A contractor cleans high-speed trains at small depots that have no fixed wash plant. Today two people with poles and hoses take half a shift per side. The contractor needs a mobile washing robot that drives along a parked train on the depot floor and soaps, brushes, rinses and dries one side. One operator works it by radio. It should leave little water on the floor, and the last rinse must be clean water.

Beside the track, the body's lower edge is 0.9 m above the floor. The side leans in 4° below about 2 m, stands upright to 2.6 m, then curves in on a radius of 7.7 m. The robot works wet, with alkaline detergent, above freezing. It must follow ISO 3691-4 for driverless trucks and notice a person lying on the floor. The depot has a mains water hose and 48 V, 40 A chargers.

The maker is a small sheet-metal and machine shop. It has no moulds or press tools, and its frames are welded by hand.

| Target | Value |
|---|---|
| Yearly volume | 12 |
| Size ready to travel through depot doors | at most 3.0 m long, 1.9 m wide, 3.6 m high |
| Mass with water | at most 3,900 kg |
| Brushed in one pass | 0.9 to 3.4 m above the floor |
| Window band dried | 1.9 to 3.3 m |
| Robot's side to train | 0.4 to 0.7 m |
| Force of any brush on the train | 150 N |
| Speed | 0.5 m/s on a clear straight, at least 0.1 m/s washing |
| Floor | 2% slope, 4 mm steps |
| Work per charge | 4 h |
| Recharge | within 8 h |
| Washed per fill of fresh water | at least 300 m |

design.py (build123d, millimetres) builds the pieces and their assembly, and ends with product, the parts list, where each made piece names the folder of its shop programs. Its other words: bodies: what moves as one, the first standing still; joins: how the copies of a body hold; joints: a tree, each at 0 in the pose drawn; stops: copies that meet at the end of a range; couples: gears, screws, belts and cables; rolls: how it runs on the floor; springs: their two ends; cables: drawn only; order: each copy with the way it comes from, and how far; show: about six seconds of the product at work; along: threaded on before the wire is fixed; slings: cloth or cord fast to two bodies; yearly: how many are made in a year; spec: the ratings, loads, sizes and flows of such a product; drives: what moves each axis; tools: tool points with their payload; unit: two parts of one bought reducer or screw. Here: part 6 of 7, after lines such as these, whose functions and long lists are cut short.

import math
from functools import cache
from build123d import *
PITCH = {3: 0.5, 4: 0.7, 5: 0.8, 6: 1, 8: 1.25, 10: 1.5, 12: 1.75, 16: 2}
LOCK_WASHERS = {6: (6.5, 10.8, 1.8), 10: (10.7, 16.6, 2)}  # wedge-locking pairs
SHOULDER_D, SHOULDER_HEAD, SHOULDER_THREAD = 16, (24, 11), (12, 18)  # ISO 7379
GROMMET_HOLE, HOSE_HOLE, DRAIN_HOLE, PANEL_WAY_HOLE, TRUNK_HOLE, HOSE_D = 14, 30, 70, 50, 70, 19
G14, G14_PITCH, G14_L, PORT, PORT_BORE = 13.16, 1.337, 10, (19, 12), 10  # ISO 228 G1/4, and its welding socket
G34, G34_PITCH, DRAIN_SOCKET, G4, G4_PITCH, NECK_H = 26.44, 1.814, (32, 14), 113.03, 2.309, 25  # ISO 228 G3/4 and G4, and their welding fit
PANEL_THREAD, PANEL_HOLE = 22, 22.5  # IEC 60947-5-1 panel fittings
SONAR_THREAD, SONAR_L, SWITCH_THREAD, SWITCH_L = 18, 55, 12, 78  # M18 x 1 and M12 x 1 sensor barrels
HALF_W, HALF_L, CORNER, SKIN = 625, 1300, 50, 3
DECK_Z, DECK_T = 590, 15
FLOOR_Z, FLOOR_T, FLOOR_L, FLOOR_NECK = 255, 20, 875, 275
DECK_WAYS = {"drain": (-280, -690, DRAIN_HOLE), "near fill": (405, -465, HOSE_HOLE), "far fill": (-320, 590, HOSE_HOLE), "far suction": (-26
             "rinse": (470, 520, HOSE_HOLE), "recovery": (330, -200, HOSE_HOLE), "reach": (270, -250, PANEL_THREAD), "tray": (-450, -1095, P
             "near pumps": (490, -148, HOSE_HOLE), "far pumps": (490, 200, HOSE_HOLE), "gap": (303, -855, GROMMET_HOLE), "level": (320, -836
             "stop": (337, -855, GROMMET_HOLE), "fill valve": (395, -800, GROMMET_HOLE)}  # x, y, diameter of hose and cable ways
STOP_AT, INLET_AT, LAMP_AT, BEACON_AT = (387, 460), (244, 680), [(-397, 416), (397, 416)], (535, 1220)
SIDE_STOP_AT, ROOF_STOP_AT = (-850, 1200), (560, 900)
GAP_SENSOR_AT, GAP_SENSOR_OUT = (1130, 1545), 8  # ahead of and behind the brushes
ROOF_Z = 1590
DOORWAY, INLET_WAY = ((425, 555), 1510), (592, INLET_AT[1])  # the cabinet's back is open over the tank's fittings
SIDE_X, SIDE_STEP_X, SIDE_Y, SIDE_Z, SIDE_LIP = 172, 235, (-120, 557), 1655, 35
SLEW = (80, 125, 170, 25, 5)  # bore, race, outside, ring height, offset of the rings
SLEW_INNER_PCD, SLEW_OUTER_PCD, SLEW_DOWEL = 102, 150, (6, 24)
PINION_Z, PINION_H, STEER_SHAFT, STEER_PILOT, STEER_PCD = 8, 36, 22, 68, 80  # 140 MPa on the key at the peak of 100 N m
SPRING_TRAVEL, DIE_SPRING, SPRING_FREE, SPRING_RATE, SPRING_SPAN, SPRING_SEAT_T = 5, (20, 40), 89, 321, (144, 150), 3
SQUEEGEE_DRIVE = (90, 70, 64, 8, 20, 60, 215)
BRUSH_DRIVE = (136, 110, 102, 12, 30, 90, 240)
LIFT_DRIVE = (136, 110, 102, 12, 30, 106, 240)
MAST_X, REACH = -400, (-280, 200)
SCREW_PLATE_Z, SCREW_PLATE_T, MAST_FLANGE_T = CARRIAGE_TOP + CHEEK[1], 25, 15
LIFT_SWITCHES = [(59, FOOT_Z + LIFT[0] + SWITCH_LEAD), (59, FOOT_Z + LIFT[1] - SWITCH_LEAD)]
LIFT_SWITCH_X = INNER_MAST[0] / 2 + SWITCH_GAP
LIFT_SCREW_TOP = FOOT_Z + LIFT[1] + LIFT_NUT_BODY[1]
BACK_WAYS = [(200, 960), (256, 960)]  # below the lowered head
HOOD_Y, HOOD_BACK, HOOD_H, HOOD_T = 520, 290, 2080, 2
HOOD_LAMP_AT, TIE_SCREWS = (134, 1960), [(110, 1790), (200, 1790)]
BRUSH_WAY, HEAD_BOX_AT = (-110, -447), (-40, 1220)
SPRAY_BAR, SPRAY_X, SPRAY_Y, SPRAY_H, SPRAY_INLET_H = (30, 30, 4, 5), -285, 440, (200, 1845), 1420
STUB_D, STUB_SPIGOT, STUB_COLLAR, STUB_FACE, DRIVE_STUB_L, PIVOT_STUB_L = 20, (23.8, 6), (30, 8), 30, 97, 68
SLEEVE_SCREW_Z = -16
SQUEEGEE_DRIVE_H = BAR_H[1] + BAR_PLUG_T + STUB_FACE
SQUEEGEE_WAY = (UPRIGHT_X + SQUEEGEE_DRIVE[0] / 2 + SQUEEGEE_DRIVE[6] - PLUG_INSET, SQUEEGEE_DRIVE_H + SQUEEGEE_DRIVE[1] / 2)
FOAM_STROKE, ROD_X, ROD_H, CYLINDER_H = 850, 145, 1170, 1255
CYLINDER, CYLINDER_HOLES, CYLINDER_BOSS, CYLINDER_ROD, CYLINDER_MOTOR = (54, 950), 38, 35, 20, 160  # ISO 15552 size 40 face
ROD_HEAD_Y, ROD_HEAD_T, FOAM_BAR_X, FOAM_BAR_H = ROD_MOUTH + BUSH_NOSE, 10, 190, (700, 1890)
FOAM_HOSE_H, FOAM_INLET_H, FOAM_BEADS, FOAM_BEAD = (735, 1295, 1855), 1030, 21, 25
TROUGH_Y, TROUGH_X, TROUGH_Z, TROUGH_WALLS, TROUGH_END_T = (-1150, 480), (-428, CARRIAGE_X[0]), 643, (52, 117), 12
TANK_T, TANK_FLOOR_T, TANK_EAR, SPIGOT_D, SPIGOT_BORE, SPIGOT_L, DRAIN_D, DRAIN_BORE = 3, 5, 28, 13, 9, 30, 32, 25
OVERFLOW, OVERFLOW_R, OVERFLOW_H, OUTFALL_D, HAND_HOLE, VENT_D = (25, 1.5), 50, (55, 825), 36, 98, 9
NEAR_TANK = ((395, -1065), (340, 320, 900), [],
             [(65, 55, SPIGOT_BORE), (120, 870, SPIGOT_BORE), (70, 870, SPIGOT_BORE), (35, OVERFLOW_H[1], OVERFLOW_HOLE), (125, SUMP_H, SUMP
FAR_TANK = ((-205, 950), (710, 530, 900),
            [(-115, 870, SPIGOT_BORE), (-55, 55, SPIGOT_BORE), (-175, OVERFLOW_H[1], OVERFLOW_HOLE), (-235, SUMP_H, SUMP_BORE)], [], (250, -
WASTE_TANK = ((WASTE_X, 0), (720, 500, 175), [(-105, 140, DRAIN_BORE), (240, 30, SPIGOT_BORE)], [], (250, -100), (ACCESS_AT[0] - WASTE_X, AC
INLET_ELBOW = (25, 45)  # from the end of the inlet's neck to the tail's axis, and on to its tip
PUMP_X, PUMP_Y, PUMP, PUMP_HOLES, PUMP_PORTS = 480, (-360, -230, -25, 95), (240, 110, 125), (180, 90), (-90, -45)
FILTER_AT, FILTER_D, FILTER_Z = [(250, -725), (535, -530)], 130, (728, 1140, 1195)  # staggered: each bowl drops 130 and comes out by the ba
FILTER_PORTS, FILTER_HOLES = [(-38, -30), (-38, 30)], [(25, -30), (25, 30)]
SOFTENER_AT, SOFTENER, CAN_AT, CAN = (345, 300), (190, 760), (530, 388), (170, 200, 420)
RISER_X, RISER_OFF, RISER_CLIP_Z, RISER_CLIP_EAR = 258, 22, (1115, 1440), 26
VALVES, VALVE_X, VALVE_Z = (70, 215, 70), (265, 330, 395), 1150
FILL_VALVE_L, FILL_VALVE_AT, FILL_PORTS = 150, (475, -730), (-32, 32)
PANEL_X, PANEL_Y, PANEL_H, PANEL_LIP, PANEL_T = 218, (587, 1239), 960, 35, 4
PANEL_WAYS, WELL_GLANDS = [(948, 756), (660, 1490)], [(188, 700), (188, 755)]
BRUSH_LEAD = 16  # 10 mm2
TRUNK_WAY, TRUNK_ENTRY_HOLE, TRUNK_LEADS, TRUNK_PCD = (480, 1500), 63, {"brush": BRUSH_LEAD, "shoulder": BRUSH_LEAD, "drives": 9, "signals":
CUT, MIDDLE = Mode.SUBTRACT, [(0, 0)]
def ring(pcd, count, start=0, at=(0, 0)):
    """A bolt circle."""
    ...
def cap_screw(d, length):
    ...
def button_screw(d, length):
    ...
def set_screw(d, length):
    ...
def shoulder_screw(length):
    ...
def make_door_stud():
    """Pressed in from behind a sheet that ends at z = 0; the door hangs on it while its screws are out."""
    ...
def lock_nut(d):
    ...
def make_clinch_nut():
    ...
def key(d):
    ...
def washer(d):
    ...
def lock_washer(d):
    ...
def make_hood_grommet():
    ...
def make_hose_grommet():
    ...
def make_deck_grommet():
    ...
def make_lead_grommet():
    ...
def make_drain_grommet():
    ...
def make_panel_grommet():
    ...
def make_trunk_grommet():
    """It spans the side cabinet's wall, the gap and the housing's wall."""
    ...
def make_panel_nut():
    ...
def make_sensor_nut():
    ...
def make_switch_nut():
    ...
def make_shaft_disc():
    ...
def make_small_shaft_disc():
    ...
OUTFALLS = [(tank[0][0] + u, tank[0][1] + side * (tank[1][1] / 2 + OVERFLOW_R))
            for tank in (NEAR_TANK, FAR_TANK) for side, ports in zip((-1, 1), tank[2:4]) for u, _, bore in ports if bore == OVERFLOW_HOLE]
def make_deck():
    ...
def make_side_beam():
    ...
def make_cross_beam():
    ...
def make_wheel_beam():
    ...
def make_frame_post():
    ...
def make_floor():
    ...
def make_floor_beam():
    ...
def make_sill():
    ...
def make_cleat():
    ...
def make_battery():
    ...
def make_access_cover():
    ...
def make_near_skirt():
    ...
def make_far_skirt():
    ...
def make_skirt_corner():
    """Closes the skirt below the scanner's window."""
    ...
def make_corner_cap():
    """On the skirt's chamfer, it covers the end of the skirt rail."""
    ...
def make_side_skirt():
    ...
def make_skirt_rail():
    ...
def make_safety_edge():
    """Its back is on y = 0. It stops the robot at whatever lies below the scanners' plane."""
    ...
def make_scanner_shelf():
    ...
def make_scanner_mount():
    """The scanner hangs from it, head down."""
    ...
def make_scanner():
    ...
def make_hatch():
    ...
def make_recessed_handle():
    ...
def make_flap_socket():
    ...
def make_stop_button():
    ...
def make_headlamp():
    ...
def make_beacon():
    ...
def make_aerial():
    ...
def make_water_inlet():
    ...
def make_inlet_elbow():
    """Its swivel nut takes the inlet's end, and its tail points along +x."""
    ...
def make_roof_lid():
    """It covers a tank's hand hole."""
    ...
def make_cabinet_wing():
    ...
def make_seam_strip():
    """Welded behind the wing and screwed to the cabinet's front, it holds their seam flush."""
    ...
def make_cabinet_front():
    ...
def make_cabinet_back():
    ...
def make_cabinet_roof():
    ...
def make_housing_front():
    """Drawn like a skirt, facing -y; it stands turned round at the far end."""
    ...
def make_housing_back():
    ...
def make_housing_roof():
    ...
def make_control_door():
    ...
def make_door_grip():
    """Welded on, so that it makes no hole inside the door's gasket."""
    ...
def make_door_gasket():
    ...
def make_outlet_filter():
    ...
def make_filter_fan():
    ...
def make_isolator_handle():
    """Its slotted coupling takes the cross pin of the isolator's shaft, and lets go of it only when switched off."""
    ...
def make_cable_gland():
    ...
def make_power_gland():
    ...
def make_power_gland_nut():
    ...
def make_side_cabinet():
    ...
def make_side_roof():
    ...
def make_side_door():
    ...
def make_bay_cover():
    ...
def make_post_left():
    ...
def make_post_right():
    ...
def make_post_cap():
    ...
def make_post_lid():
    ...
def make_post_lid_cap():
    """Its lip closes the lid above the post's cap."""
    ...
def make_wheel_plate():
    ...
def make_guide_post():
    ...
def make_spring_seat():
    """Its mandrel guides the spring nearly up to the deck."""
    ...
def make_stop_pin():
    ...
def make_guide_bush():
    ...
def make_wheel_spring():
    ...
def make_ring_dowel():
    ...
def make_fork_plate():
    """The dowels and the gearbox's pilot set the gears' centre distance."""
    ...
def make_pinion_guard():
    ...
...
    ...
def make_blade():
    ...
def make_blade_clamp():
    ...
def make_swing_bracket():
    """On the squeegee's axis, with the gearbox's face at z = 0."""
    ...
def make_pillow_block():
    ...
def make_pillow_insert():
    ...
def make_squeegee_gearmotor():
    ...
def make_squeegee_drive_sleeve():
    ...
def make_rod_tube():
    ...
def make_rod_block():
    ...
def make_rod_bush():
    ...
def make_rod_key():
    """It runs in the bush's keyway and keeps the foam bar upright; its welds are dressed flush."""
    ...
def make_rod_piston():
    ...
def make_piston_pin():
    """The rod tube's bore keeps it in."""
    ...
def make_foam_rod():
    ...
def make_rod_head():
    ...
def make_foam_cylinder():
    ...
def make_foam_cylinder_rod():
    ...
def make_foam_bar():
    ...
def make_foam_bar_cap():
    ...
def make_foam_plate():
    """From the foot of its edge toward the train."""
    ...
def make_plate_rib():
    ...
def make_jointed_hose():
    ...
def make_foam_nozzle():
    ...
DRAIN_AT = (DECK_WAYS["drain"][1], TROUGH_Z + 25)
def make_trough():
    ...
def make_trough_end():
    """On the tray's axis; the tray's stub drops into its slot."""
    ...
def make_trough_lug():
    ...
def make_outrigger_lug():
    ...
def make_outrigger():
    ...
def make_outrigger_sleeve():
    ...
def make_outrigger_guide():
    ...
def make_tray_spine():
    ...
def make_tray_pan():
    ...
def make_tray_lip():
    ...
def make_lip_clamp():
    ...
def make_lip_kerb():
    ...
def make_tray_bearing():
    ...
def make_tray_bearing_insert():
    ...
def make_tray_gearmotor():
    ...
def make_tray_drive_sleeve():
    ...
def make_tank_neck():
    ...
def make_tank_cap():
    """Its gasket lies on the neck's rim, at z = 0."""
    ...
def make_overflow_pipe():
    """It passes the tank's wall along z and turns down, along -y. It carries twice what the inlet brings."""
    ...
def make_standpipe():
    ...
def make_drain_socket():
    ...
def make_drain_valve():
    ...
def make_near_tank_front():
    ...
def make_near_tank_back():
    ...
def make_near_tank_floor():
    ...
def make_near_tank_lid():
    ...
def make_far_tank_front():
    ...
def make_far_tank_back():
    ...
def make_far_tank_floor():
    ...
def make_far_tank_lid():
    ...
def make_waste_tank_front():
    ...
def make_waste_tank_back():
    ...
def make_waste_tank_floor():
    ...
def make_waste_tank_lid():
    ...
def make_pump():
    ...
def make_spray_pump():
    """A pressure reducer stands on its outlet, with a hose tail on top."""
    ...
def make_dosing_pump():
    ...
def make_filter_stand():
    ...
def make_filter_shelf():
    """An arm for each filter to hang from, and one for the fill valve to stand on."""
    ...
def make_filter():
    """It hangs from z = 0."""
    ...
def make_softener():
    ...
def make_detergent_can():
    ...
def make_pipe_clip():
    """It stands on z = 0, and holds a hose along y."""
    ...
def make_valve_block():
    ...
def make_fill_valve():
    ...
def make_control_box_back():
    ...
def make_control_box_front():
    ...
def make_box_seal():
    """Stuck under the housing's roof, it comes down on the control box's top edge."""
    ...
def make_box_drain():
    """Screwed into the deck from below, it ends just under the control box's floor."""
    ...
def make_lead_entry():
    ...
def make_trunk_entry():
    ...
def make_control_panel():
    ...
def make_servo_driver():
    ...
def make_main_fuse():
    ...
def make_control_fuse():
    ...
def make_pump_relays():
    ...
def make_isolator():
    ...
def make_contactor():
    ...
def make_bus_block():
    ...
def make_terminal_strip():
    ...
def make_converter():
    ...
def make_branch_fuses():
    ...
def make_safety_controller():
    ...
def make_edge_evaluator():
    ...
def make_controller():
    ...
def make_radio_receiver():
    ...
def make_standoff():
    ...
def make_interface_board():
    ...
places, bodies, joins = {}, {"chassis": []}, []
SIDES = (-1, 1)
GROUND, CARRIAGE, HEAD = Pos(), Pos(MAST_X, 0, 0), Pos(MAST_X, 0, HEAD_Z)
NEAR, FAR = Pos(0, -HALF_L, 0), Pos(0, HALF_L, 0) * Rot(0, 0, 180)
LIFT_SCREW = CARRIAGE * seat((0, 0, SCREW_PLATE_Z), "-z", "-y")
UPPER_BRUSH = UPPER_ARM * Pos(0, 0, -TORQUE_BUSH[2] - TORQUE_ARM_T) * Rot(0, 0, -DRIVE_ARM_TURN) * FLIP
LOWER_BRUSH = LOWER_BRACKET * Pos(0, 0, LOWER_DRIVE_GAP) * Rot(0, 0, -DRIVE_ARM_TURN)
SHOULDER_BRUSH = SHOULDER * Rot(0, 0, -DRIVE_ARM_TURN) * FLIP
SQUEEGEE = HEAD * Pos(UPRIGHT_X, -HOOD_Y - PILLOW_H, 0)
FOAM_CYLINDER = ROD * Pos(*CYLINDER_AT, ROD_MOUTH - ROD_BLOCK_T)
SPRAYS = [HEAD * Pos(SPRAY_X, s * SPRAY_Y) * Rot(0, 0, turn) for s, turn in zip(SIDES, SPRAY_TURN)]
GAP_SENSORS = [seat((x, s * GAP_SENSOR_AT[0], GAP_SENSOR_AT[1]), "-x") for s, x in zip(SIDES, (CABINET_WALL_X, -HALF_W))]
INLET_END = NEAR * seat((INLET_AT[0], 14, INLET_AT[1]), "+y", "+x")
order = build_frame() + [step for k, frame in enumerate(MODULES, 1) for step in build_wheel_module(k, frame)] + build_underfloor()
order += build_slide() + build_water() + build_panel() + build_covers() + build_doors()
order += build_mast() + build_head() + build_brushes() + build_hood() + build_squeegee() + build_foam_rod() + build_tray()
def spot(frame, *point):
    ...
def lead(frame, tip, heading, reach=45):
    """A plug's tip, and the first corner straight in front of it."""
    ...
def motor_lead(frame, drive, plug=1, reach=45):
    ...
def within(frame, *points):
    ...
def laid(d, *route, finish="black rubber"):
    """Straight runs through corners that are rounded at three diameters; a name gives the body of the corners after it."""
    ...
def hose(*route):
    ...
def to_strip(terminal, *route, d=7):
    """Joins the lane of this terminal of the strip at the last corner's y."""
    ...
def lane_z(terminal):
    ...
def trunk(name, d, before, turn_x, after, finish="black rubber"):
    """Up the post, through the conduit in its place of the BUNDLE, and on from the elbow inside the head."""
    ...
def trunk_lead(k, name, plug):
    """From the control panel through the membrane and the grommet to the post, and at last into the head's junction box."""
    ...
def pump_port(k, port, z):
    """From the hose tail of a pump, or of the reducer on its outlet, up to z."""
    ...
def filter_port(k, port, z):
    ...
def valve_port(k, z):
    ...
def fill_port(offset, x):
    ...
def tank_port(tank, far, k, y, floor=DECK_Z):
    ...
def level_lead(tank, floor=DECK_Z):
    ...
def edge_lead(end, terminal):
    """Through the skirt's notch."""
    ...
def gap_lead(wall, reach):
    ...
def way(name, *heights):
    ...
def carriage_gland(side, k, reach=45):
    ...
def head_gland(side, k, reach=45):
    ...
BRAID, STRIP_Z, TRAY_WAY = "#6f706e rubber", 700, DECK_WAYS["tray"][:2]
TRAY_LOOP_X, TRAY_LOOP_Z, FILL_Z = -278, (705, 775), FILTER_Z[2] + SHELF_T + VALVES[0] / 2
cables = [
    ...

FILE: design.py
    to_strip(15, (HALF_W - 20, *SIDE_STOP_AT), (580, *SIDE_STOP_AT), (580, SIDE_STOP_AT[0], 1530), *way("stop", 1530, 0), d=6),
    *[to_strip(k, *edge_lead(end, k), (288, s * 1255, lane_z(k)), (288, s * 1150, 0), d=5) for k, s, end in ((16, -1, NEAR), (17, 1, FAR))],
    laid(5, (*BEACON_AT, ROOF_Z - 26), (*BEACON_AT, 1530), (236, 1000, 1530), (236, 1000, 1470)),
    *[laid(5, *start, (60, y, start[-1][2]), (60, y, PANEL_WAYS[1][1]), (x, y, PANEL_WAYS[1][1]), (x, 880, 1400), (x, 900, 1330), (x, 900, 1300))
      for start, x, y in ((level_lead(FAR_TANK), 250, 663), ([*gap_lead(GAP_SENSORS[1], 60), (-518, 657, GAP_SENSOR_AT[1])], 257, 657))],
    laid(8, (VALVE_X[0], 3, 1185), (VALVE_X[0], 100, 1185), (300, 100, 1330), (TRUNK_WAY[0], 200, TRUNK_WAY[1]), (TRUNK_WAY[0], 720, TRUNK_WAY[1]), (236, 936, 1540), (236, 936, 1470)),
    # The well, where both cables hang below the lowered head, and the carriage
    laid(19, "carriage", *carriage_gland(1, 0, 88), *within(CARRIAGE, (130, *BACK_WAYS[0]), (320, *BACK_WAYS[0])), (-60, 130, 700), "chassis", (150, 190, 690),
         (WELL_GLANDS[0][0], 400, WELL_GLANDS[0][1]), (WELL_GLANDS[0][0], 680, WELL_GLANDS[0][1]), (175, 956, 748), (306, 956, 748), (306, 956, 840)),
    laid(8, "carriage", *carriage_gland(1, 2, 108), *within(CARRIAGE, (150, *BACK_WAYS[1]), (300, *BACK_WAYS[1])), (-110, 190, 720), "chassis", (100, 200, 700),
         (WELL_GLANDS[1][0], 470, WELL_GLANDS[1][1]), (WELL_GLANDS[1][0], 650, WELL_GLANDS[1][1]), (180, 948, 769), (255, 948, 769), (255, 948, 840)),
    laid(12, "carriage", *motor_lead(LIFT_SCREW, LIFT_DRIVE, reach=110), *carriage_gland(-1, 2, 98)[::-1]),
    laid(12, "carriage", *motor_lead(LOWER_BRUSH, BRUSH_DRIVE, 0, 30), *within(CARRIAGE, (-150, -16, 2350), (-150, 165, 2350), (-60, 165, 2350), (-60, 165, 900), (-130, 200, 800)),
         *carriage_gland(-1, 0, 48)[::-1]),
    *[laid(5, "carriage", *within(CARRIAGE, (LIFT_SWITCH_X + SWITCH_L, y, z), (190 + 12 * k, y, z), (190 + 12 * k, y, 692)), *carriage_gland(1, 3 + k, 148 + 12 * k)[::-1])
      for k, (y, z) in enumerate(LIFT_SWITCHES)],
    # The trunk to the post, and the head
    *[trunk_lead(k, name, plug) for k, (name, plug) in enumerate(zip(TRUNK_LEADS, ((275, 748, 1350), (310, 748, 1350), (300, 820, 1350), (236, 968, 1450))))],
    laid(BRUSH_LEAD, "head", *motor_lead(UPPER_BRUSH, BRUSH_DRIVE, 0), *within(HEAD, (*BRUSH_WAY, -70), (*BRUSH_WAY, 950)), *head_gland(-1, 0, 70)[::-1]),
    laid(BRUSH_LEAD, "head", *motor_lead(SHOULDER_BRUSH, BRUSH_DRIVE, 0), *within(HEAD, (-190, -380, 1535)), *head_gland(1, 0, 253)[::-1]),
    laid(8, "head", *head_gland(1, 3, 300), *within(HEAD, (SQUEEGEE_WAY[0], -440, 1700), (SQUEEGEE_WAY[0], -440, SQUEEGEE_WAY[1])),
         motor_lead(SQUEEGEE * Pos(0, 0, SQUEEGEE_DRIVE_H), SQUEEGEE_DRIVE)[0]),
    laid(8, "head", *head_gland(1, 4), *within(HEAD, (60, -440, 1327), (60, -440, CYLINDER_H), (ROD_X, -440, CYLINDER_H)), spot(FOAM_CYLINDER, 0, 0, -CYLINDER[1] - CYLINDER_MOTOR - 12)),
    *[laid(5, "head", *head_gland(1, k, 120 - 20 * k), *within(HEAD, (0, -505, 1480 - 20 * k), (x, -505, 1560), (x, -505, h + 20), (x, -440, 1860), *[(x, 440, 1860)] * (s > 0),
           (HOOD_LAMP_AT[0], s * 440, HOOD_LAMP_AT[1]), (HOOD_LAMP_AT[0], s * (HOOD_Y - 20), HOOD_LAMP_AT[1]))) for k, s, (x, h) in zip((1, 2), SIDES, TIE_SCREWS)],
    # Water. The robot washes toward +y: foam, brush water from the far bar, brushes, rinse from the near bar, squeegee.
    #   Filling, 25 l/min at mains pressure: inlet -> fill valve -> the top of each tank, above its overflow.
    #   Wash water, used again: near tank -> pump -> third valve -> far bar (6 l/min), and -> middle valve with the dosed detergent -> foam
    #   bar (2.4 l/min). Tray -> waste tank, where the grit settles -> mesh filter -> pump -> fine filter -> near tank.
    #   Fresh water, which meets no other: far tank -> pump -> softener -> first valve -> near bar (6 l/min).
    #   The reducers on the wash pump and the rinse pump hold both to 4 bar.
    # The inlet's hose is clipped on and led through its grommet before the cabinet is lowered.
    hose(*lead(INLET_END, (INLET_ELBOW[1], 0, INLET_ELBOW[0]), "+x", INLET_WAY[0] - INLET_AT[0] - INLET_ELBOW[1]),
         (INLET_WAY[0], -755, INLET_WAY[1]), *fill_port(0, INLET_WAY[0])[::-1]),
    hose(*fill_port(FILL_PORTS[0], 375), (375, -690, 1400), *tank_port(NEAR_TANK, True, 1, -690)[::-1]),
    hose(*fill_port(FILL_PORTS[1], 365), *way("near fill", FILL_Z, 465), (515, -330, 465), (515, 440, 465), (515, 590, 525), *way("far fill", 525),
         *tank_port(FAR_TANK, False, 0, 590)[::-1]),
    *[laid(32, (*at, DECK_Z + TANK_FLOOR_T + OVERFLOW_H[0]), (*at, FLOOR_Z - 30)) for at in OUTFALLS],
    hose(*tank_port(NEAR_TANK, True, 0, -560), (350, -490, 650), (350, -490, 900), (350, -330, 900), *pump_port(1, 0, 900)[::-1]),
    hose(*pump_port(1, 1, 960), *valve_port(2, 960)[::-1]),
    hose(*tank_port(FAR_TANK, False, 1, 590), *way("far suction", 525), (-260, 440, 525), *way("rinse", 525, 1090), (470, 245, 1090), (470, 245, 900), *pump_port(3, 0, 900)[::-1]),
    hose(*pump_port(3, 1, 1420), *[(SOFTENER_AT[0], SOFTENER_AT[1] - 30, z) for z in (1420, DECK_Z + SOFTENER[1])]),
    hose(*[(SOFTENER_AT[0], SOFTENER_AT[1] + 30, z) for z in (DECK_Z + SOFTENER[1], 1470)], (225, 60, 1470), (225, 60, 1060), *valve_port(0, 1060)[::-1]),
    hose(*[(*CAN_AT, z) for z in (DECK_Z + CAN[2], 1100)], (CAN_AT[0], PUMP_Y[2], 1100), *pump_port(2, 0, 1100)[::-1]),
    hose(*pump_port(2, 1, 820), *valve_port(1, 820)[::-1]),
    *[trunk(name, HOSE_D, valve_port(1 + s, 1315 + 30 * s), 185, [spot(HEAD, 185, s * 425, 1054), *within(bar, (145, 0, 1054), (145, 0, SPRAY_INLET_H), (45, 0, SPRAY_INLET_H))], BRAID)
      for s, name, bar in zip(SIDES, ("near spray", "far spray"), SPRAYS)],
    trunk("foam", HOSE_D, valve_port(1, 1400), 55, [*within(HEAD, (55, 400, 1200), (55, 600, 1200), (55, 600, 590)), "foam rod",
          *within(HEAD, (55, 755, 590), (55, 755, 850), (55, 800, FOAM_INLET_H), (FOAM_BAR_X - 45, 800, FOAM_INLET_H))], BRAID),
    laid(38, "carriage", *within(CARRIAGE, *[(x, *DRAIN_AT) for x in (TROUGH_X[1] + SPIGOT_L, -120)]), (MAST_X - 120, -930, DRAIN_AT[1]), "chassis", (DECK_WAYS["drain"][0], -930, DRAIN_AT[1]),
         *way("drain", DRAIN_AT[1]), *tank_port(WASTE_TANK, False, 0, DECK_WAYS["drain"][1], FLOOR_Z)[::-1]),
    laid(HOSE_D, *tank_port(WASTE_TANK, False, 1, -340, FLOOR_Z), (208, -340, 290), (208, -200, 290), (208, -200, 515), *way("recovery", 515, 660),
         *[(RISER_X, SIDE_Y[0] - RISER_OFF, z) for z in (780, 1560)], *filter_port(1, 1, 1560)[::-1]),
    hose(*filter_port(1, 0, 1400), (440, -480, 1400), *pump_port(0, 0, 1400)[::-1]),
    hose(*pump_port(0, 1, 1520), *filter_port(0, 1, 1520)[::-1]),
    hose(*filter_port(0, 0, 1465), *tank_port(NEAR_TANK, True, 2, FILTER_AT[0][1] + FILTER_PORTS[0][1])[::-1]),
]

if __name__ == "__main__":
    assembly = Compound(children=[
        *[at * make_deck() for at in places["Deck"]],  # Deck
        *[at * make_side_beam() for at in places["Side beam"]],  # Side beam
        *[at * make_cross_beam() for at in places["Cross beam"]],  # Cross beam
        *[at * make_wheel_beam() for at in places["Wheel beam"]],  # Wheel beam
        *[at * make_frame_post() for at in places["Frame post"]],  # Frame post
        *[at * make_floor() for at in places["Floor"]],  # Floor
        *[at * make_floor_beam() for at in places["Floor beam"]],  # Floor beam
        *[at * make_sill() for at in places["Sill"]],  # Sill
        *[at * make_cleat() for at in places["Cleat"]],  # Cleat
        *[at * make_rail_pad() for at in places["Rail pad"]],  # Rail pad
        *[at * make_reach_bracket() for at in places["Reach bracket"]],  # Reach bracket
        *[at * make_stop_lug() for at in places["Stop lug"]],  # Stop lug
        *[at * make_support_pad() for at in places["Support pad"]],  # Support pad
        *[at * make_outrigger_sleeve() for at in places["Outrigger sleeve"]],  # Outrigger sleeve
        *[at * make_filter_stand() for at in places["Filter stand"]],  # Filter stand
        *[at * make_filter_shelf() for at in places["Filter shelf"]],  # Filter shelf
        *[at * make_side_cabinet() for at in places["Side cabinet"]],  # Side cabinet
        *[at * make_side_roof() for at in places["Side roof"]],  # Side roof
        *[at * make_post_left() for at in places["Post left"]],  # Post left
        *[at * make_post_right() for at in places["Post right"]],  # Post right
        *[at * make_post_lid() for at in places["Post lid"]],  # Post lid
        *[at * make_post_cap() for at in places["Post cap"]],  # Post cap
        *[at * make_clinch_nut() for at in places["Clinch nut"]],  # Clinch nut
        *[at * make_door_stud() for at in places["Door stud"]],  # Door stud
        *[at * make_post_lid_cap() for at in places["Post lid cap"]],  # Post lid cap
        *[at * make_control_box_back() for at in places["Control box back"]],  # Control box back
        *[at * make_control_box_front() for at in places["Control box front"]],  # Control box front
        *[at * make_guide_bush() for at in places["Guide bush"]],  # Guide bush
        *[at * make_deck_grommet() for at in places["Deck grommet"]],  # Deck grommet
        *[at * make_lead_grommet() for at in places["Lead grommet"]],  # Lead grommet
        *[at * make_drain_grommet() for at in places["Drain grommet"]],  # Drain grommet
        *[at * make_fork_plate() for at in places["Fork plate"]],  # Fork plate
        *[at * make_axle() for at in places["Axle"]],  # Axle
        *[at * make_fork_leg() for at in places["Fork leg"]],  # Fork leg
        *[at * make_pinion_guard() for at in places["Pinion guard"]],  # Pinion guard
        *[at * make_wheel() for at in places["Wheel"]],  # Wheel
        *[at * make_tyre() for at in places["Tyre"]],  # Tyre
        *[at * make_axle_spacer() for at in places["Axle spacer"]],  # Axle spacer
        *[at * make_axle_bearing_inner() for at in places["Axle bearing inner"]],  # Axle bearing inner
        *[at * make_axle_bearing_outer() for at in places["Axle bearing outer"]],  # Axle bearing outer
        *[at * make_axle_cap() for at in places["Axle cap"]],  # Axle cap
        *[at * make_wheel_gearmotor() for at in places["Wheel gearmotor"]],  # Wheel gearmotor
        *[at * make_wheel_drive_sleeve() for at in places["Wheel drive sleeve"]],  # Wheel drive sleeve
        *[at * make_shaft_disc() for at in places["Shaft disc"]],  # Shaft disc
        *[at * make_steering_gearmotor() for at in places["Steering gearmotor"]],  # Steering gearmotor
        *[at * make_steering_shaft() for at in places["Steering shaft"]],  # Steering shaft
        *[at * make_ring_dowel() for at in places["Ring dowel"]],  # Ring dowel
        *[at * make_slewing_ring_inner() for at in places["Slewing ring inner"]],  # Slewing ring inner
        *[at * make_slewing_ring_outer() for at in places["Slewing ring outer"]],  # Slewing ring outer
        *[at * make_ring_gear() for at in places["Ring gear"]],  # Ring gear
        *[at * make_steering_pinion() for at in places["Steering pinion"]],  # Steering pinion
        *[at * make_small_shaft_disc() for at in places["Small shaft disc"]],  # Small shaft disc
        *[at * make_wheel_plate() for at in places["Wheel plate"]],  # Wheel plate
        *[at * make_guide_post() for at in places["Guide post"]],  # Guide post
        *[at * make_spring_seat() for at in places["Spring seat"]],  # Spring seat
        *[at * make_stop_pin() for at in places["Stop pin"]],  # Stop pin
        *[at * make_wheel_spring() for at in places["Wheel spring"]],  # Wheel spring
        *[at * make_waste_tank_floor() for at in places["Waste tank floor"]],  # Waste tank floor
        *[at * make_waste_tank_front() for at in places["Waste tank front"]],  # Waste tank front
        *[at * make_waste_tank_back() for at in places["Waste tank back"]],  # Waste tank back
        *[at * make_waste_tank_lid() for at in places["Waste tank lid"]],  # Waste tank lid
        *[at * make_tank_neck() for at in places["Tank neck"]],  # Tank neck
        *[at * make_drain_spigot() for at in places["Drain spigot"]],  # Drain spigot
        *[at * make_spigot() for at in places["Spigot"]],  # Spigot
        *[at * make_drain_socket() for at in places["Drain socket"]],  # Drain socket
        *[at * make_standpipe() for at in places["Standpipe"]],  # Standpipe
        *[at * make_drain_valve() for at in places["Drain valve"]],  # Drain valve
        *[at * make_tank_cap() for at in places["Tank cap"]],  # Tank cap
        *[at * make_level_head() for at in places["Level head"]],  # Level head
        *[at * make_sensor_nut() for at in places["Sensor nut"]],  # Sensor nut
        *[at * make_battery() for at in places["Battery"]],  # Battery
        *[at * make_access_cover() for at in places["Access cover"]],  # Access cover
        *[at * make_cable_gland() for at in places["Cable gland"]],  # Cable gland
        *[at * make_limit_switch() for at in places["Limit switch"]],  # Limit switch
        *[at * make_switch_nut() for at in places["Switch nut"]],  # Switch nut
        *[at * make_buffer() for at in places["Buffer"]],  # Buffer
        *[at * make_reach_rail() for at in places["Reach rail"]],  # Reach rail
        *[at * make_reach_block() for at in places["Reach block"]],  # Reach block
        *[at * make_carriage_plate() for at in places["Carriage plate"]],  # Carriage plate
        *[at * make_mast_cover() for at in places["Mast cover"]],  # Mast cover
        *[at * make_nut_plate() for at in places["Nut plate"]],  # Nut plate
        *[at * make_plate_dowel() for at in places["Plate dowel"]],  # Plate dowel
        *[at * make_mast_cheek() for at in places["Mast cheek"]],  # Mast cheek
        *[at * make_carriage_stop() for at in places["Carriage stop"]],  # Carriage stop
        *[at * make_cover_foot() for at in places["Cover foot"]],  # Cover foot
        *[at * make_cover_strap() for at in places["Cover strap"]],  # Cover strap
        *[at * make_screw_support_ring() for at in places["Screw support ring"]],  # Screw support ring
        *[at * make_screw_support() for at in places["Screw support"]],  # Screw support
        *[at * make_ball_screw() for at in places["Ball screw"]],  # Ball screw
        *[at * make_ball_nut() for at in places["Ball nut"]],  # Ball nut
        *[at * make_reach_gearmotor() for at in places["Reach gearmotor"]],  # Reach gearmotor
        *[at * make_reach_drive_sleeve() for at in places["Reach drive sleeve"]],  # Reach drive sleeve
        *[at * make_screw_guard() for at in places["Screw guard"]],  # Screw guard
        *[at * make_near_tank_floor() for at in places["Near tank floor"]],  # Near tank floor
        *[at * make_near_tank_front() for at in places["Near tank front"]],  # Near tank front
        *[at * make_near_tank_back() for at in places["Near tank back"]],  # Near tank back
        *[at * make_near_tank_lid() for at in places["Near tank lid"]],  # Near tank lid
        *[at * make_overflow_pipe() for at in places["Overflow pipe"]],  # Overflow pipe
        *[at * make_ultrasonic_head() for at in places["Ultrasonic head"]],  # Ultrasonic head
        *[at * make_far_tank_floor() for at in places["Far tank floor"]],  # Far tank floor
        *[at * make_far_tank_front() for at in places["Far tank front"]],  # Far tank front
        *[at * make_far_tank_back() for at in places["Far tank back"]],  # Far tank back
        *[at * make_far_tank_lid() for at in places["Far tank lid"]],  # Far tank lid
        *[at * make_filter() for at in places["Filter"]],  # Filter
        *[at * make_pipe_clip() for at in places["Pipe clip"]],  # Pipe clip
        *[at * make_conduit_elbow() for at in places["Conduit elbow"]],  # Conduit elbow
        *[at * make_fill_valve() for at in places["Fill valve"]],  # Fill valve
        *[at * make_valve_block() for at in places["Valve block"]],  # Valve block
        *[at * make_softener() for at in places["Softener"]],  # Softener
        *[at * make_detergent_can() for at in places["Detergent can"]],  # Detergent can
        *[at * make_pump() for at in places["Pump"]],  # Pump
        *[at * make_spray_pump() for at in places["Spray pump"]],  # Spray pump
        *[at * make_dosing_pump() for at in places["Dosing pump"]],  # Dosing pump
        *[at * make_control_panel() for at in places["Control panel"]],  # Control panel
        *[at * make_panel_grommet() for at in places["Panel grommet"]],  # Panel grommet
        *[at * make_servo_driver() for at in places["Servo driver"]],  # Servo driver
        *[at * make_main_fuse() for at in places["Main fuse"]],  # Main fuse
        *[at * make_isolator() for at in places["Isolator"]],  # Isolator
        *[at * make_contactor() for at in places["Contactor"]],  # Contactor
        *[at * make_bus_block() for at in places["Bus block"]],  # Bus block
        *[at * make_terminal_strip() for at in places["Terminal strip"]],  # Terminal strip
        *[at * make_converter() for at in places["Converter"]],  # Converter
        *[at * make_safety_controller() for at in places["Safety controller"]],  # Safety controller
        *[at * make_edge_evaluator() for at in places["Edge evaluator"]],  # Edge evaluator
        *[at * make_controller() for at in places["Controller"]],  # Controller
        *[at * make_radio_receiver() for at in places["Radio receiver"]],  # Radio receiver
        *[at * make_control_fuse() for at in places["Control fuse"]],  # Control fuse
        *[at * make_pump_relays() for at in places["Pump relays"]],  # Pump relays
        *[at * make_branch_fuses() for at in places["Branch fuses"]],  # Branch fuses
        *[at * make_standoff() for at in places["Standoff"]],  # Standoff
        *[at * make_interface_board() for at in places["Interface board"]],  # Interface board
        *[at * make_power_gland() for at in places["Power gland"]],  # Power gland
        *[at * make_power_gland_nut() for at in places["Power gland nut"]],  # Power gland nut
        *[at * make_panel_nut() for at in places["Panel nut"]],  # Panel nut
        *[at * make_box_drain() for at in places["Box drain"]],  # Box drain
        *[at * make_lead_entry() for at in places["Lead entry"]],  # Lead entry
        *[at * make_trunk_entry() for at in places["Trunk entry"]],  # Trunk entry
        *[at * make_near_skirt() for at in places["Near skirt"]],  # Near skirt

        *[at * make_skirt_corner() for at in places["Skirt corner"]],  # Skirt corner
        *[at * make_skirt_rail() for at in places["Skirt rail"]],  # Skirt rail
        *[at * make_scanner_shelf() for at in places["Scanner shelf"]],  # Scanner shelf
        *[at * make_scanner_mount() for at in places["Scanner mount"]],  # Scanner mount
        *[at * make_corner_cap() for at in places["Corner cap"]],  # Corner cap
        *[at * make_scanner() for at in places["Scanner"]],  # Scanner
        *[at * make_safety_edge() for at in places["Safety edge"]],  # Safety edge
        *[at * make_far_skirt() for at in places["Far skirt"]],  # Far skirt
        *[at * make_headlamp() for at in places["Headlamp"]],  # Headlamp
        *[at * make_side_skirt() for at in places["Side skirt"]],  # Side skirt
        *[at * make_cabinet_front() for at in places["Cabinet front"]],  # Cabinet front
        *[at * make_cabinet_wing() for at in places["Cabinet wing"]],  # Cabinet wing
        *[at * make_cabinet_back() for at in places["Cabinet back"]],  # Cabinet back
        *[at * make_seam_strip() for at in places["Seam strip"]],  # Seam strip
        *[at * make_cabinet_roof() for at in places["Cabinet roof"]],  # Cabinet roof
        *[at * make_hose_grommet() for at in places["Hose grommet"]],  # Hose grommet
        *[at * make_gap_sensor() for at in places["Gap sensor"]],  # Gap sensor
        *[at * make_water_inlet() for at in places["Water inlet"]],  # Water inlet
        *[at * make_inlet_elbow() for at in places["Inlet elbow"]],  # Inlet elbow
        *[at * make_stop_button() for at in places["Stop button"]],  # Stop button
        *[at * make_housing_front() for at in places["Housing front"]],  # Housing front
        *[at * make_housing_back() for at in places["Housing back"]],  # Housing back
        *[at * make_housing_roof() for at in places["Housing roof"]],  # Housing roof
        *[at * make_beacon() for at in places["Beacon"]],  # Beacon
        *[at * make_aerial() for at in places["Aerial"]],  # Aerial
        *[at * make_box_seal() for at in places["Box seal"]],  # Box seal
        *[at * make_roof_lid() for at in places["Roof lid"]],  # Roof lid
        *[at * make_trunk_grommet() for at in places["Trunk grommet"]],  # Trunk grommet
        *[at * make_control_door() for at in places["Control door"]],  # Control door
        *[at * make_door_gasket() for at in places["Door gasket"]],  # Door gasket
        *[at * make_door_grip() for at in places["Door grip"]],  # Door grip
        *[at * make_isolator_handle() for at in places["Isolator handle"]],  # Isolator handle
        *[at * make_filter_fan() for at in places["Filter fan"]],  # Filter fan
        *[at * make_outlet_filter() for at in places["Outlet filter"]],  # Outlet filter
        *[at * make_side_door() for at in places["Side door"]],  # Side door
        *[at * make_recessed_handle() for at in places["Recessed handle"]],  # Recessed handle
        *[at * make_bay_cover() for at in places["Bay cover"]],  # Bay cover
        *[at * make_hatch() for at in places["Hatch"]],  # Hatch
        *[at * make_flap_socket() for at in places["Flap socket"]],  # Flap socket
        *[at * make_screw_plate() for at in places["Screw plate"]],  # Screw plate
        *[at * make_thrust_bearing_cup() for at in places["Thrust bearing cup"]],  # Thrust bearing cup
        *[at * make_thrust_bearing_cone() for at in places["Thrust bearing cone"]],  # Thrust bearing cone
        *[at * make_lift_screw() for at in places["Lift screw"]],  # Lift screw
        *[at * make_seal_cap() for at in places["Seal cap"]],  # Seal cap
        *[at * make_shaft_seal() for at in places["Shaft seal"]],  # Shaft seal
        *[at * make_lift_nut() for at in places["Lift nut"]],  # Lift nut
        *[at * make_lift_gearmotor() for at in places["Lift gearmotor"]],  # Lift gearmotor
        *[at * make_lift_drive_sleeve() for at in places["Lift drive sleeve"]],  # Lift drive sleeve
        *[at * make_stop_disc() for at in places["Stop disc"]],  # Stop disc
        *[at * make_inner_mast() for at in places["Inner mast"]],  # Inner mast
        *[at * make_inner_mast_foot() for at in places["Inner mast foot"]],  # Inner mast foot
        *[at * make_inner_mast_cap() for at in places["Inner mast cap"]],  # Inner mast cap
        *[at * make_pad_shim() for at in places["Pad shim"]],  # Pad shim
        *[at * make_lower_pad() for at in places["Lower pad"]],  # Lower pad
        *[at * make_mast() for at in places["Mast"]],  # Mast
        *[at * make_mast_flange() for at in places["Mast flange"]],  # Mast flange
        *[at * make_upper_pad() for at in places["Upper pad"]],  # Upper pad
        *[at * make_junction_box() for at in places["Junction box"]],  # Junction box
        *[at * make_bellows() for at in places["Bellows"]],  # Bellows
        *[at * make_near_upright() for at in places["Near upright"]],  # Near upright
        *[at * make_far_upright() for at in places["Far upright"]],  # Far upright
        *[at * make_back_post() for at in places["Back post"]],  # Back post
        *[at * make_nut_strip() for at in places["Nut strip"]],  # Nut strip
        *[at * make_side_rail() for at in places["Side rail"]],  # Side rail
        *[at * make_near_rod_bracket() for at in places["Near rod bracket"]],  # Near rod bracket
        *[at * make_far_rod_bracket() for at in places["Far rod bracket"]],  # Far rod bracket
        *[at * make_front_rail() for at in places["Front rail"]],  # Front rail
        *[at * make_back_rail() for at in places["Back rail"]],  # Back rail
        *[at * make_yoke() for at in places["Yoke"]],  # Yoke
        *[at * make_top_pad() for at in places["Top pad"]],  # Top pad
        *[at * make_drive_arm() for at in places["Drive arm"]],  # Drive arm
        *[at * make_arm_gusset() for at in places["Arm gusset"]],  # Arm gusset
        *[at * make_shoulder_arm() for at in places["Shoulder arm"]],  # Shoulder arm
        *[at * make_rod_tube() for at in places["Rod tube"]],  # Rod tube
        *[at * make_rod_block() for at in places["Rod block"]],  # Rod block
        *[at * make_bellows_plate() for at in places["Bellows plate"]],  # Bellows plate
        *[at * make_spray_bar() for at in places["Spray bar"]],  # Spray bar
        *[at * make_spray_cap() for at in places["Spray cap"]],  # Spray cap
        *[at * make_port_socket() for at in places["Port socket"]],  # Port socket
        *[at * make_spray_nozzle() for at in places["Spray nozzle"]],  # Spray nozzle
        *[at * make_foam_cylinder() for at in places["Foam cylinder"]],  # Foam cylinder
        *[at * make_foam_cylinder_rod() for at in places["Foam cylinder rod"]],  # Foam cylinder rod
        *[at * make_arm_plate() for at in places["Arm plate"]],  # Arm plate
        *[at * make_brush_arm() for at in places["Brush arm"]],  # Brush arm
        *[at * make_brush_bracket() for at in places["Brush bracket"]],  # Brush bracket
        *[at * make_torque_post() for at in places["Torque post"]],  # Torque post
        *[at * make_drive_cover() for at in places["Drive cover"]],  # Drive cover
        *[at * make_brush_bearing() for at in places["Brush bearing"]],  # Brush bearing
        *[at * make_brush_bearing_insert() for at in places["Brush bearing insert"]],  # Brush bearing insert
        *[at * make_lower_brush_shaft() for at in places["Lower brush shaft"]],  # Lower brush shaft
        *[at * make_core_disc() for at in places["Core disc"]],  # Core disc
        *[at * make_lower_core() for at in places["Lower core"]],  # Lower core
        *[at * make_core_plug() for at in places["Core plug"]],  # Core plug
        *[at * make_lower_core_key() for at in places["Lower core key"]],  # Lower core key
        *[at * make_blue_brush_module() for at in places["Blue brush module"]],  # Blue brush module
        *[at * make_white_brush_module() for at in places["White brush module"]],  # White brush module
        *[at * make_brush_collar() for at in places["Brush collar"]],  # Brush collar
        *[at * make_torque_arm() for at in places["Torque arm"]],  # Torque arm
        *[at * make_torque_bush() for at in places["Torque bush"]],  # Torque bush
        *[at * make_brush_gearmotor() for at in places["Brush gearmotor"]],  # Brush gearmotor
        *[at * make_brush_drive_sleeve() for at in places["Brush drive sleeve"]],  # Brush drive sleeve
        *[at * make_upper_brush_shaft() for at in places["Upper brush shaft"]],  # Upper brush shaft
        *[at * make_upper_core() for at in places["Upper core"]],  # Upper core
        *[at * make_upper_core_key() for at in places["Upper core key"]],  # Upper core key
        *[at * make_top_journal() for at in places["Top journal"]],  # Top journal
        *[at * make_top_arm() for at in places["Top arm"]],  # Top arm
        *[at * make_shoulder_brush_shaft() for at in places["Shoulder brush shaft"]],  # Shoulder brush shaft
        *[at * make_shoulder_core() for at in places["Shoulder core"]],  # Shoulder core
        *[at * make_shoulder_core_key() for at in places["Shoulder core key"]],  # Shoulder core key
        *[at * make_near_hood() for at in places["Near hood"]],  # Near hood
        *[at * make_red_lamp() for at in places["Red lamp"]],  # Red lamp
        *[at * make_hood_grommet() for at in places["Hood grommet"]],  # Hood grommet
        *[at * make_far_hood() for at in places["Far hood"]],  # Far hood
        *[at * make_white_lamp() for at in places["White lamp"]],  # White lamp
        *[at * make_service_cover() for at in places["Service cover"]],  # Service cover
        *[at * make_service_cover_end() for at in places["Service cover end"]],  # Service cover end
        *[at * make_hood_roof() for at in places["Hood roof"]],  # Hood roof
        *[at * make_hood_gable() for at in places["Hood gable"]],  # Hood gable
        *[at * make_swing_bracket() for at in places["Swing bracket"]],  # Swing bracket
        *[at * make_squeegee_bar() for at in places["Squeegee bar"]],  # Squeegee bar
        *[at * make_bar_plug() for at in places["Bar plug"]],  # Bar plug
        *[at * make_drive_stub() for at in places["Drive stub"]],  # Drive stub
        *[at * make_pivot_stub() for at in places["Pivot stub"]],  # Pivot stub
        *[at * make_squeegee_arm() for at in places["Squeegee arm"]],  # Squeegee arm
        *[at * make_squeegee_top_arm() for at in places["Squeegee top arm"]],  # Squeegee top arm
        *[at * make_blade_backing() for at in places["Blade backing"]],  # Blade backing
        *[at * make_blade() for at in places["Blade"]],  # Blade
        *[at * make_blade_clamp() for at in places["Blade clamp"]],  # Blade clamp
        *[at * make_pillow_block() for at in places["Pillow block"]],  # Pillow block
        *[at * make_pillow_insert() for at in places["Pillow insert"]],  # Pillow insert
        *[at * make_squeegee_gearmotor() for at in places["Squeegee gearmotor"]],  # Squeegee gearmotor
        *[at * make_squeegee_drive_sleeve() for at in places["Squeegee drive sleeve"]],  # Squeegee drive sleeve
        *[at * make_foam_rod() for at in places["Foam rod"]],  # Foam rod
        *[at * make_rod_head() for at in places["Rod head"]],  # Rod head
        *[at * make_foam_bar() for at in places["Foam bar"]],  # Foam bar
        *[at * make_foam_bar_cap() for at in places["Foam bar cap"]],  # Foam bar cap
        *[at * make_rod_key() for at in places["Rod key"]],  # Rod key
        *[at * make_foam_plate() for at in places["Foam plate"]],  # Foam plate
        *[at * make_plate_rib() for at in places["Plate rib"]],  # Plate rib
        *[at * make_rod_bush() for at in places["Rod bush"]],  # Rod bush
        *[at * make_rod_piston() for at in places["Rod piston"]],  # Rod piston
        *[at * make_piston_pin() for at in places["Piston pin"]],  # Piston pin
        *[at * make_jointed_hose() for at in places["Jointed hose"]],  # Jointed hose
        *[at * make_foam_nozzle() for at in places["Foam nozzle"]],  # Foam nozzle
        *[at * make_outrigger_guide() for at in places["Outrigger guide"]],  # Outrigger guide
        *[at * make_trough() for at in places["Trough"]],  # Trough
        *[at * make_trough_end() for at in places["Trough end"]],  # Trough end
        *[at * make_trough_lug() for at in places["Trough lug"]],  # Trough lug
        *[at * make_outrigger_lug() for at in places["Outrigger lug"]],  # Outrigger lug
        *[at * make_outrigger() for at in places["Outrigger"]],  # Outrigger
        *[at * make_tray_spine() for at in places["Tray spine"]],  # Tray spine
        *[at * make_tray_lip() for at in places["Tray lip"]],  # Tray lip
        *[at * make_lip_kerb() for at in places["Lip kerb"]],  # Lip kerb
        *[at * make_tray_pan() for at in places["Tray pan"]],  # Tray pan
        *[at * make_lip_clamp() for at in places["Lip clamp"]],  # Lip clamp
        *[at * make_tray_bearing() for at in places["Tray bearing"]],  # Tray bearing
        *[at * make_tray_bearing_insert() for at in places["Tray bearing insert"]],  # Tray bearing insert
        *[at * make_tray_gearmotor() for at in places["Tray gearmotor"]],  # Tray gearmotor
        *[at * make_tray_drive_sleeve() for at in places["Tray drive sleeve"]],  # Tray drive sleeve
        *[at * button_screw(4, 8) for at in places["Button screw M4x8"]],  # Button screw M4x8
        *[at * button_screw(4, 18) for at in places["Button screw M4x18"]],  # Button screw M4x18
        *[at * button_screw(5, 8) for at in places["Button screw M5x8"]],  # Button screw M5x8
        *[at * button_screw(5, 10) for at in places["Button screw M5x10"]],  # Button screw M5x10
        *[at * button_screw(5, 12) for at in places["Button screw M5x12"]],  # Button screw M5x12
        *[at * button_screw(5, 20) for at in places["Button screw M5x20"]],  # Button screw M5x20
        *[at * button_screw(6, 10) for at in places["Button screw M6x10"]],  # Button screw M6x10
        *[at * button_screw(6, 12) for at in places["Button screw M6x12"]],  # Button screw M6x12
        *[at * button_screw(6, 16) for at in places["Button screw M6x16"]],  # Button screw M6x16
        *[at * button_screw(6, 20) for at in places["Button screw M6x20"]],  # Button screw M6x20
        *[at * cap_screw(3, 6) for at in places["Cap screw M3x6"]],  # Cap screw M3x6
        *[at * cap_screw(4, 8) for at in places["Cap screw M4x8"]],  # Cap screw M4x8
        *[at * cap_screw(5, 12) for at in places["Cap screw M5x12"]],  # Cap screw M5x12
        *[at * cap_screw(5, 16) for at in places["Cap screw M5x16"]],  # Cap screw M5x16
        *[at * cap_screw(5, 20) for at in places["Cap screw M5x20"]],  # Cap screw M5x20
        *[at * cap_screw(5, 25) for at in places["Cap screw M5x25"]],  # Cap screw M5x25
        *[at * cap_screw(6, 16) for at in places["Cap screw M6x16"]],  # Cap screw M6x16
        *[at * cap_screw(6, 25) for at in places["Cap screw M6x25"]],  # Cap screw M6x25
        *[at * cap_screw(6, 75) for at in places["Cap screw M6x75"]],  # Cap screw M6x75
        *[at * cap_screw(8, 16) for at in places["Cap screw M8x16"]],  # Cap screw M8x16
        *[at * cap_screw(8, 25) for at in places["Cap screw M8x25"]],  # Cap screw M8x25
        *[at * cap_screw(8, 30) for at in places["Cap screw M8x30"]],  # Cap screw M8x30
        *[at * cap_screw(8, 35) for at in places["Cap screw M8x35"]],  # Cap screw M8x35
        *[at * cap_screw(8, 40) for at in places["Cap screw M8x40"]],  # Cap screw M8x40
        *[at * cap_screw(8, 50) for at in places["Cap screw M8x50"]],  # Cap screw M8x50
        *[at * cap_screw(8, 80) for at in places["Cap screw M8x80"]],  # Cap screw M8x80
        *[at * cap_screw(8, 100) for at in places["Cap screw M8x100"]],  # Cap screw M8x100
        *[at * cap_screw(10, 25) for at in places["Cap screw M10x25"]],  # Cap screw M10x25
        *[at * cap_screw(10, 35) for at in places["Cap screw M10x35"]],  # Cap screw M10x35
        *[at * cap_screw(10, 40) for at in places["Cap screw M10x40"]],  # Cap screw M10x40
        *[at * cap_screw(10, 70) for at in places["Cap screw M10x70"]],  # Cap screw M10x70
        *[at * cap_screw(10, 80) for at in places["Cap screw M10x80"]],  # Cap screw M10x80
        *[at * cap_screw(12, 30) for at in places["Cap screw M12x30"]],  # Cap screw M12x30
        *[at * cap_screw(12, 40) for at in places["Cap screw M12x40"]],  # Cap screw M12x40
        *[at * cap_screw(12, 45) for at in places["Cap screw M12x45"]],  # Cap screw M12x45
        *[at * cap_screw(12, 60) for at in places["Cap screw M12x60"]],  # Cap screw M12x60
        *[at * cap_screw(12, 120) for at in places["Cap screw M12x120"]],  # Cap screw M12x120
        *[at * cap_screw(12, 130) for at in places["Cap screw M12x130"]],  # Cap screw M12x130
        *[at * cap_screw(12, 160) for at in places["Cap screw M12x160"]],  # Cap screw M12x160
        *[at * key(22) for at in places["Key 6x6x32"]],  # Key 6x6x32
        *[at * key(20) for at in places["Key 6x6x50"]],  # Key 6x6x50
        *[at * key(30) for at in places["Key 8x7x56"]],  # Key 8x7x56
        *[at * lock_nut(4) for at in places["Lock nut M4"]],  # Lock nut M4
        *[at * lock_nut(5) for at in places["Lock nut M5"]],  # Lock nut M5
        *[at * lock_nut(8) for at in places["Lock nut M8"]],  # Lock nut M8
        *[at * lock_nut(12) for at in places["Lock nut M12"]],  # Lock nut M12
        *[at * lock_washer(6) for at in places["Lock washer M6"]],  # Lock washer M6
        *[at * lock_washer(10) for at in places["Lock washer M10"]],  # Lock washer M10
        *[at * set_screw(6, 6) for at in places["Set screw M6x6"]],  # Set screw M6x6
        *[at * set_screw(8, 8) for at in places["Set screw M8x8"]],  # Set screw M8x8
        *[at * set_screw(8, 16) for at in places["Set screw M8x16"]],  # Set screw M8x16
        *[at * shoulder_screw(20) for at in places["Shoulder screw 16x20"]],  # Shoulder screw 16x20
        *[at * shoulder_screw(30) for at in places["Shoulder screw 16x30"]],  # Shoulder screw 16x30
        *[at * washer(6) for at in places["Washer M6"]],  # Washer M6
        *[at * washer(8) for at in places["Washer M8"]],  # Washer M8
        *[at * washer(10) for at in places["Washer M10"]],  # Washer M10
        *[at * washer(12) for at in places["Washer M12"]],  # Washer M12
    ])

# ---------------------------------------------------------------- the product
RED, BLUE, BLACK, GREY = "#c8232b paint", "#2f7ad6 paint", "#232426 paint", "#8a8890 paint"
STEEL, SHEET, STAINLESS = "mild steel S235", "steel DC01", "stainless steel 304"
MADE = {
    (STEEL, RED): ["Deck", "Side beam", "Cross beam", "Wheel beam", "Frame post", "Floor", "Floor beam", "Sill", "Cleat", "Rail pad", "Reach bracket",
                   "Support pad", "Stop lug", "Filter stand", "Filter shelf", "Access cover", "Seam strip"],
    (SHEET, RED): ["Near skirt", "Far skirt", "Skirt corner", "Side skirt", "Scanner shelf", "Hatch", "Cabinet front", "Cabinet back", "Cabinet roof", "Housing front",
                   "Housing back", "Housing roof", "Control door", "Side cabinet", "Side roof", "Side door", "Bay cover", "Post left", "Post right",
                   "Post cap", "Post lid", "Post lid cap", "Corner cap", "Door grip", "Scanner mount", "Cabinet wing", "Control box back", "Control box front"],
    (STEEL, BLACK): ["Skirt rail", "Carriage plate", "Carriage stop", "Cover foot", "Nut plate", "Mast cheek", "Screw plate", "Mast flange", "Mast",
                     "Inner mast", "Inner mast foot", "Inner mast cap", "Mast cover", "Cover strap", "Near upright", "Far upright", "Back post", "Side rail",
                     "Front rail", "Top pad", "Nut strip", "Back rail", "Yoke", "Bellows plate", "Near rod bracket", "Far rod bracket", "Drive arm", "Arm gusset", "Top arm",
                     "Shoulder arm", "Torque arm"],
    (STEEL, GREY): ["Outrigger sleeve", "Arm plate", "Brush arm", "Brush bracket", "Torque post", "Drive cover"],
    (STEEL, "zinc steel"): ["Fork plate", "Fork leg", "Pinion guard", "Wheel plate", "Spring seat", "Seal cap"],
    ("structural steel S355", "zinc steel"): ["Guide post", "Stop pin"],
    ("steel C45", "blackened steel"): ["Ring gear", "Steering pinion", "Axle"],
    ("steel C45", "zinc steel"): ["Axle spacer", "Axle cap"],
    ("galvanised steel DX51D", "zinc steel"): ["Control panel"],
    ("aluminium 5052-H32", BLUE): ["Near hood", "Far hood", "Hood roof", "Hood gable", "Service cover", "Service cover end"],
    (STAINLESS, "stainless steel"): ["Shaft disc", "Small shaft disc", "Stop disc", "Pad shim", "Spray bar", "Spray cap", "Spigot", "Drain spigot", *[f"{brush} core{key}" for brush in ("Upper", "Lower", "Shoulder") for key in ("", " key")],
                                     "Upper brush shaft", "Lower brush shaft", "Core disc", "Core plug", "Top journal", "Brush collar", "Drive stub", "Pivot stub",
                                     "Squeegee bar", "Bar plug", "Squeegee arm", "Squeegee top arm", "Blade backing", "Blade clamp", "Swing bracket", "Rod tube",
                                     "Rod block", "Foam rod", "Rod head", "Foam bar", "Foam bar cap", "Foam plate", "Trough", "Trough end", "Trough lug", "Outrigger lug",
                                     "Outrigger", "Tray spine", "Tray pan", "Lip clamp", "Shoulder brush shaft", "Rod key", "Plate rib", "Screw guard", "Roof lid",
                                     "Overflow pipe", "Standpipe",
                                     *[f"{tank} tank {piece}" for tank in ("Near", "Far", "Waste") for piece in ("front", "back", "floor", "lid")]],
    ("HDPE", "white plastic"): ["Lower pad", "Upper pad"],
    ("acetal (POM)", "#9a98a2 plastic"): ["Rod bush", "Rod piston", "Outrigger guide"],
    ("rubber EPDM", "#d5d6cc rubber"): ["Blade"],
    ("rubber EPDM", "black rubber"): ["Tray lip", "Lip kerb"],
    ("FR4", "green plastic"): ["Interface board"],
}


def thread(d, span, at=MIDDLE, male=False, pitch=None):
    return [{"male": male, "d": d, "pitch": pitch or PITCH[d], "from": [u, v, span[0]], "to": [u, v, span[1]]} for u, v in at]


def locking_thread(unit):
    z = unit[8] - unit[9] / 2 - 1
    return [{"male": False, "d": unit[9], "pitch": PITCH[unit[9]], "from": [unit[7] / 2, 0, z], "to": [unit[4] / 2, 0, z]}]


def bought(what, finish, grams, threads=(), **more):
    return {"bought": what, "finish": finish, "grams": grams, **({"threads": list(threads)} if threads else {}), **more}


def geared_unit(name, what, finish, grams, threads=()):
    return {f"{name} gearmotor": bought(what, finish, grams), f"{name} drive sleeve": bought(what, "steel", round(grams / 25), threads)}


def pair(what, first, second):
    """The fixed and the moving part of one bought unit, each as (name, finish, grams, threads)."""
    return {name: bought(what, *rest) for name, *rest in (first, second)}


STEM = thread(PANEL_THREAD, (0, -14), male=True, pitch=1.5)
SLEEVE_THREAD = [{"male": False, "d": 6, "pitch": PITCH[6], "from": [-STUB_D / 2 - 7, 0, SLEEVE_SCREW_Z], "to": [-STUB_D / 2, 0, SLEEVE_SCREW_Z]}]
LIFT_SCREW_THREADS = thread(10, (LIFT_DRIVE[1] - 1, LIFT_DRIVE[1] - 25)) + thread(10, (SCREW_PLATE_Z - LIFT_SCREW_TOP, SCREW_PLATE_Z - LIFT_SCREW_TOP + 24))
SONAR_BARREL = thread(SONAR_THREAD, (-0.5, 10 - SONAR_L), male=True, pitch=1)
DRIVE_WHEEL = "drive wheel 250 x 70 for 1,600 kg, polyurethane on a keyed cast iron centre"
DARK, LIGHT = "#2c2d30 plastic", "#c9cacc plastic"
BOUGHT = {
    **geared_unit("Wheel", "servo gearmotor 48 V 750 W, bevel-planetary 40:1, spring brake, encoder, IP66", BLACK, 8500),
    **geared_unit("Reach", "servo gearmotor 48 V 400 W, bevel-planetary 10:1, spring brake, encoder, IP66", BLACK, 5000),
    **geared_unit("Lift", "servo gearmotor 48 V 1.5 kW, helical-bevel 7:1, spring brake, absolute encoder, IP66", BLACK, 17000),
    **geared_unit("Brush", "brushless geared motor 48 V 1.1 kW, helical-bevel 25:1, speed encoder, IP67", "#55565c paint", 14500),
    **geared_unit("Squeegee", "worm geared motor 48 V 100 W, 600:1, self-locking, slip clutch set to 80 N m, output encoder, IP67", "#55565c paint", 4500, SLEEVE_THREAD),
    **geared_unit("Tray", "worm geared motor 48 V 200 W, 400:1, self-locking, output encoder, IP67", "#66676d paint", 4400, SLEEVE_THREAD),
    **pair("servo gearmotor 48 V 400 W, size 90 planetary 50:1 on taper rollers, absolute encoder, IP66",
           ("Steering gearmotor", BLACK, 5000, thread(6, (0, -14), ring(STEER_PCD, 4, 45))),
           ("Steering shaft", "steel", 250, thread(6, (PINION_Z + PINION_H - 0.5, PINION_Z + PINION_H - 16.5)))),
    **pair("sealed four-point slewing bearing 80 x 170 x 30", ("Slewing ring outer", "steel", 1900, thread(8, (SLEW[3], 0), ring(SLEW_OUTER_PCD, 6, 30))),
           ("Slewing ring inner", "steel", 1250)),
    **pair("sealed deep groove ball bearing 6305-2RS", ("Axle bearing outer", "steel", 160), ("Axle bearing inner", "steel", 70)),
    "Wheel": bought(DRIVE_WHEEL, GREY, 8000, material="cast iron"), "Tyre": bought(DRIVE_WHEEL, "#8a5a36 plastic", 1500, material="polyurethane rubber"),
    **{f"Lock washer M{d}": bought(f"wedge-locking washer pair for M{d}", "stainless steel", d // 4) for d in LOCK_WASHERS},
    "Clinch nut": {"bought": "CLINCH M6", "finish": "zinc steel"}, "Piston pin": {"bought": "ISO2338 6x50", "finish": "stainless steel"},
    "Ring dowel": {"bought": "ISO2338 6x24", "finish": "steel"}, "Plate dowel": {"bought": "ISO2338 10x24", "finish": "stainless steel"},
    **{f"Shoulder screw {SHOULDER_D}x{length}": bought(f"shoulder screw ISO 7379 {SHOULDER_D} x {length}, M12", "stainless steel", 50 + round(1.6 * length),
                                                       thread(SHOULDER_THREAD[0], (-length, -length - SHOULDER_THREAD[1]), male=True)) for length in (20, 30)},
    "Wheel spring": bought(f"die spring ISO 10243, extra-heavy load (yellow), {DIE_SPRING[1]} x {SPRING_FREE} free length, {SPRING_RATE} N/mm", "#e8c820 paint", 380,
                           material="spring steel"),
    "Guide bush": bought("self-lubricating bronze bush 40 x 50 x 80 with graphite plugs", "bronze", 430, material="phosphor bronze"),
    "Shaft seal": bought("rotary shaft seal DIN 3760 AS 45 x 62 x 7", "black rubber", 20, material="rubber NBR"),
    "Torque bush": bought("rubber torque arm bush 16 x 26 for a 10 mm arm", "black rubber", 10, material="rubber EPDM"),
    "Door stud": bought("self-clinching keyhole stud, neck 6, head 12", "stainless steel", 9),
    "Door gasket": bought("self-adhesive closed-cell EPDM foam strip 12 x 11, 2,950 long", "black rubber", 50, material="foam"),
    "Box seal": bought("self-adhesive closed-cell EPDM foam strip 12 x 11, 2,250 long", "black rubber", 40, material="foam"),
    "Lead entry": bought("cable entry plate with gasket and 20 gripping membranes, IP65", LIGHT, 60),
    "Trunk entry": bought("snap-in membrane grommet 63 for five leads, IP65", "black rubber", 14, material="rubber EPDM"),
    "Drain socket": bought("stainless welding socket G3/4, 14 long", "stainless steel", 30, thread(G34, (DRAIN_SOCKET[1], 0), pitch=G34_PITCH), material=STAINLESS),
    "Drain valve": bought("stainless ball valve G3/4 with wing handle and hose tail", "stainless steel", 260, thread(G34, (0, -12), male=True, pitch=G34_PITCH)),
    "Tank neck": bought("stainless welding nipple G4, 25 long", "stainless steel", 300, thread(G4, (NECK_H, 5), male=True, pitch=G4_PITCH), material=STAINLESS),
    "Tank cap": bought("screw cap G4 with gasket", DARK, 110, thread(G4, (-18, 0), pitch=G4_PITCH), material="PP"),
    "Port socket": bought("stainless welding socket G1/4, 12 long", "stainless steel", 14, thread(G14, (PORT[1], 0), pitch=G14_PITCH), material=STAINLESS),
    **{f"{name} grommet": bought(f"rubber grommet {d} x {d - 5} for a {t} mm wall", "black rubber", grams, material="rubber EPDM")
       for name, d, t, grams in (("Hood", GROMMET_HOLE, HOOD_T, 1), ("Lead", GROMMET_HOLE, DECK_T, 2), ("Hose", HOSE_HOLE, SKIN, 3),
                                 ("Deck", HOSE_HOLE, DECK_T, 4), ("Panel", PANEL_WAY_HOLE, PANEL_T, 5), ("Drain", DRAIN_HOLE, DECK_T, 9), ("Trunk", TRUNK_HOLE, 3 * SKIN, 10))},
    "Pipe clip": bought("pipe clip for a 19 hose", LIGHT, 9, material="PA6"),
    "Sensor nut": bought("lock nut M18 x 1", "stainless steel", 8, thread(SONAR_THREAD, (0, 4), pitch=1)),
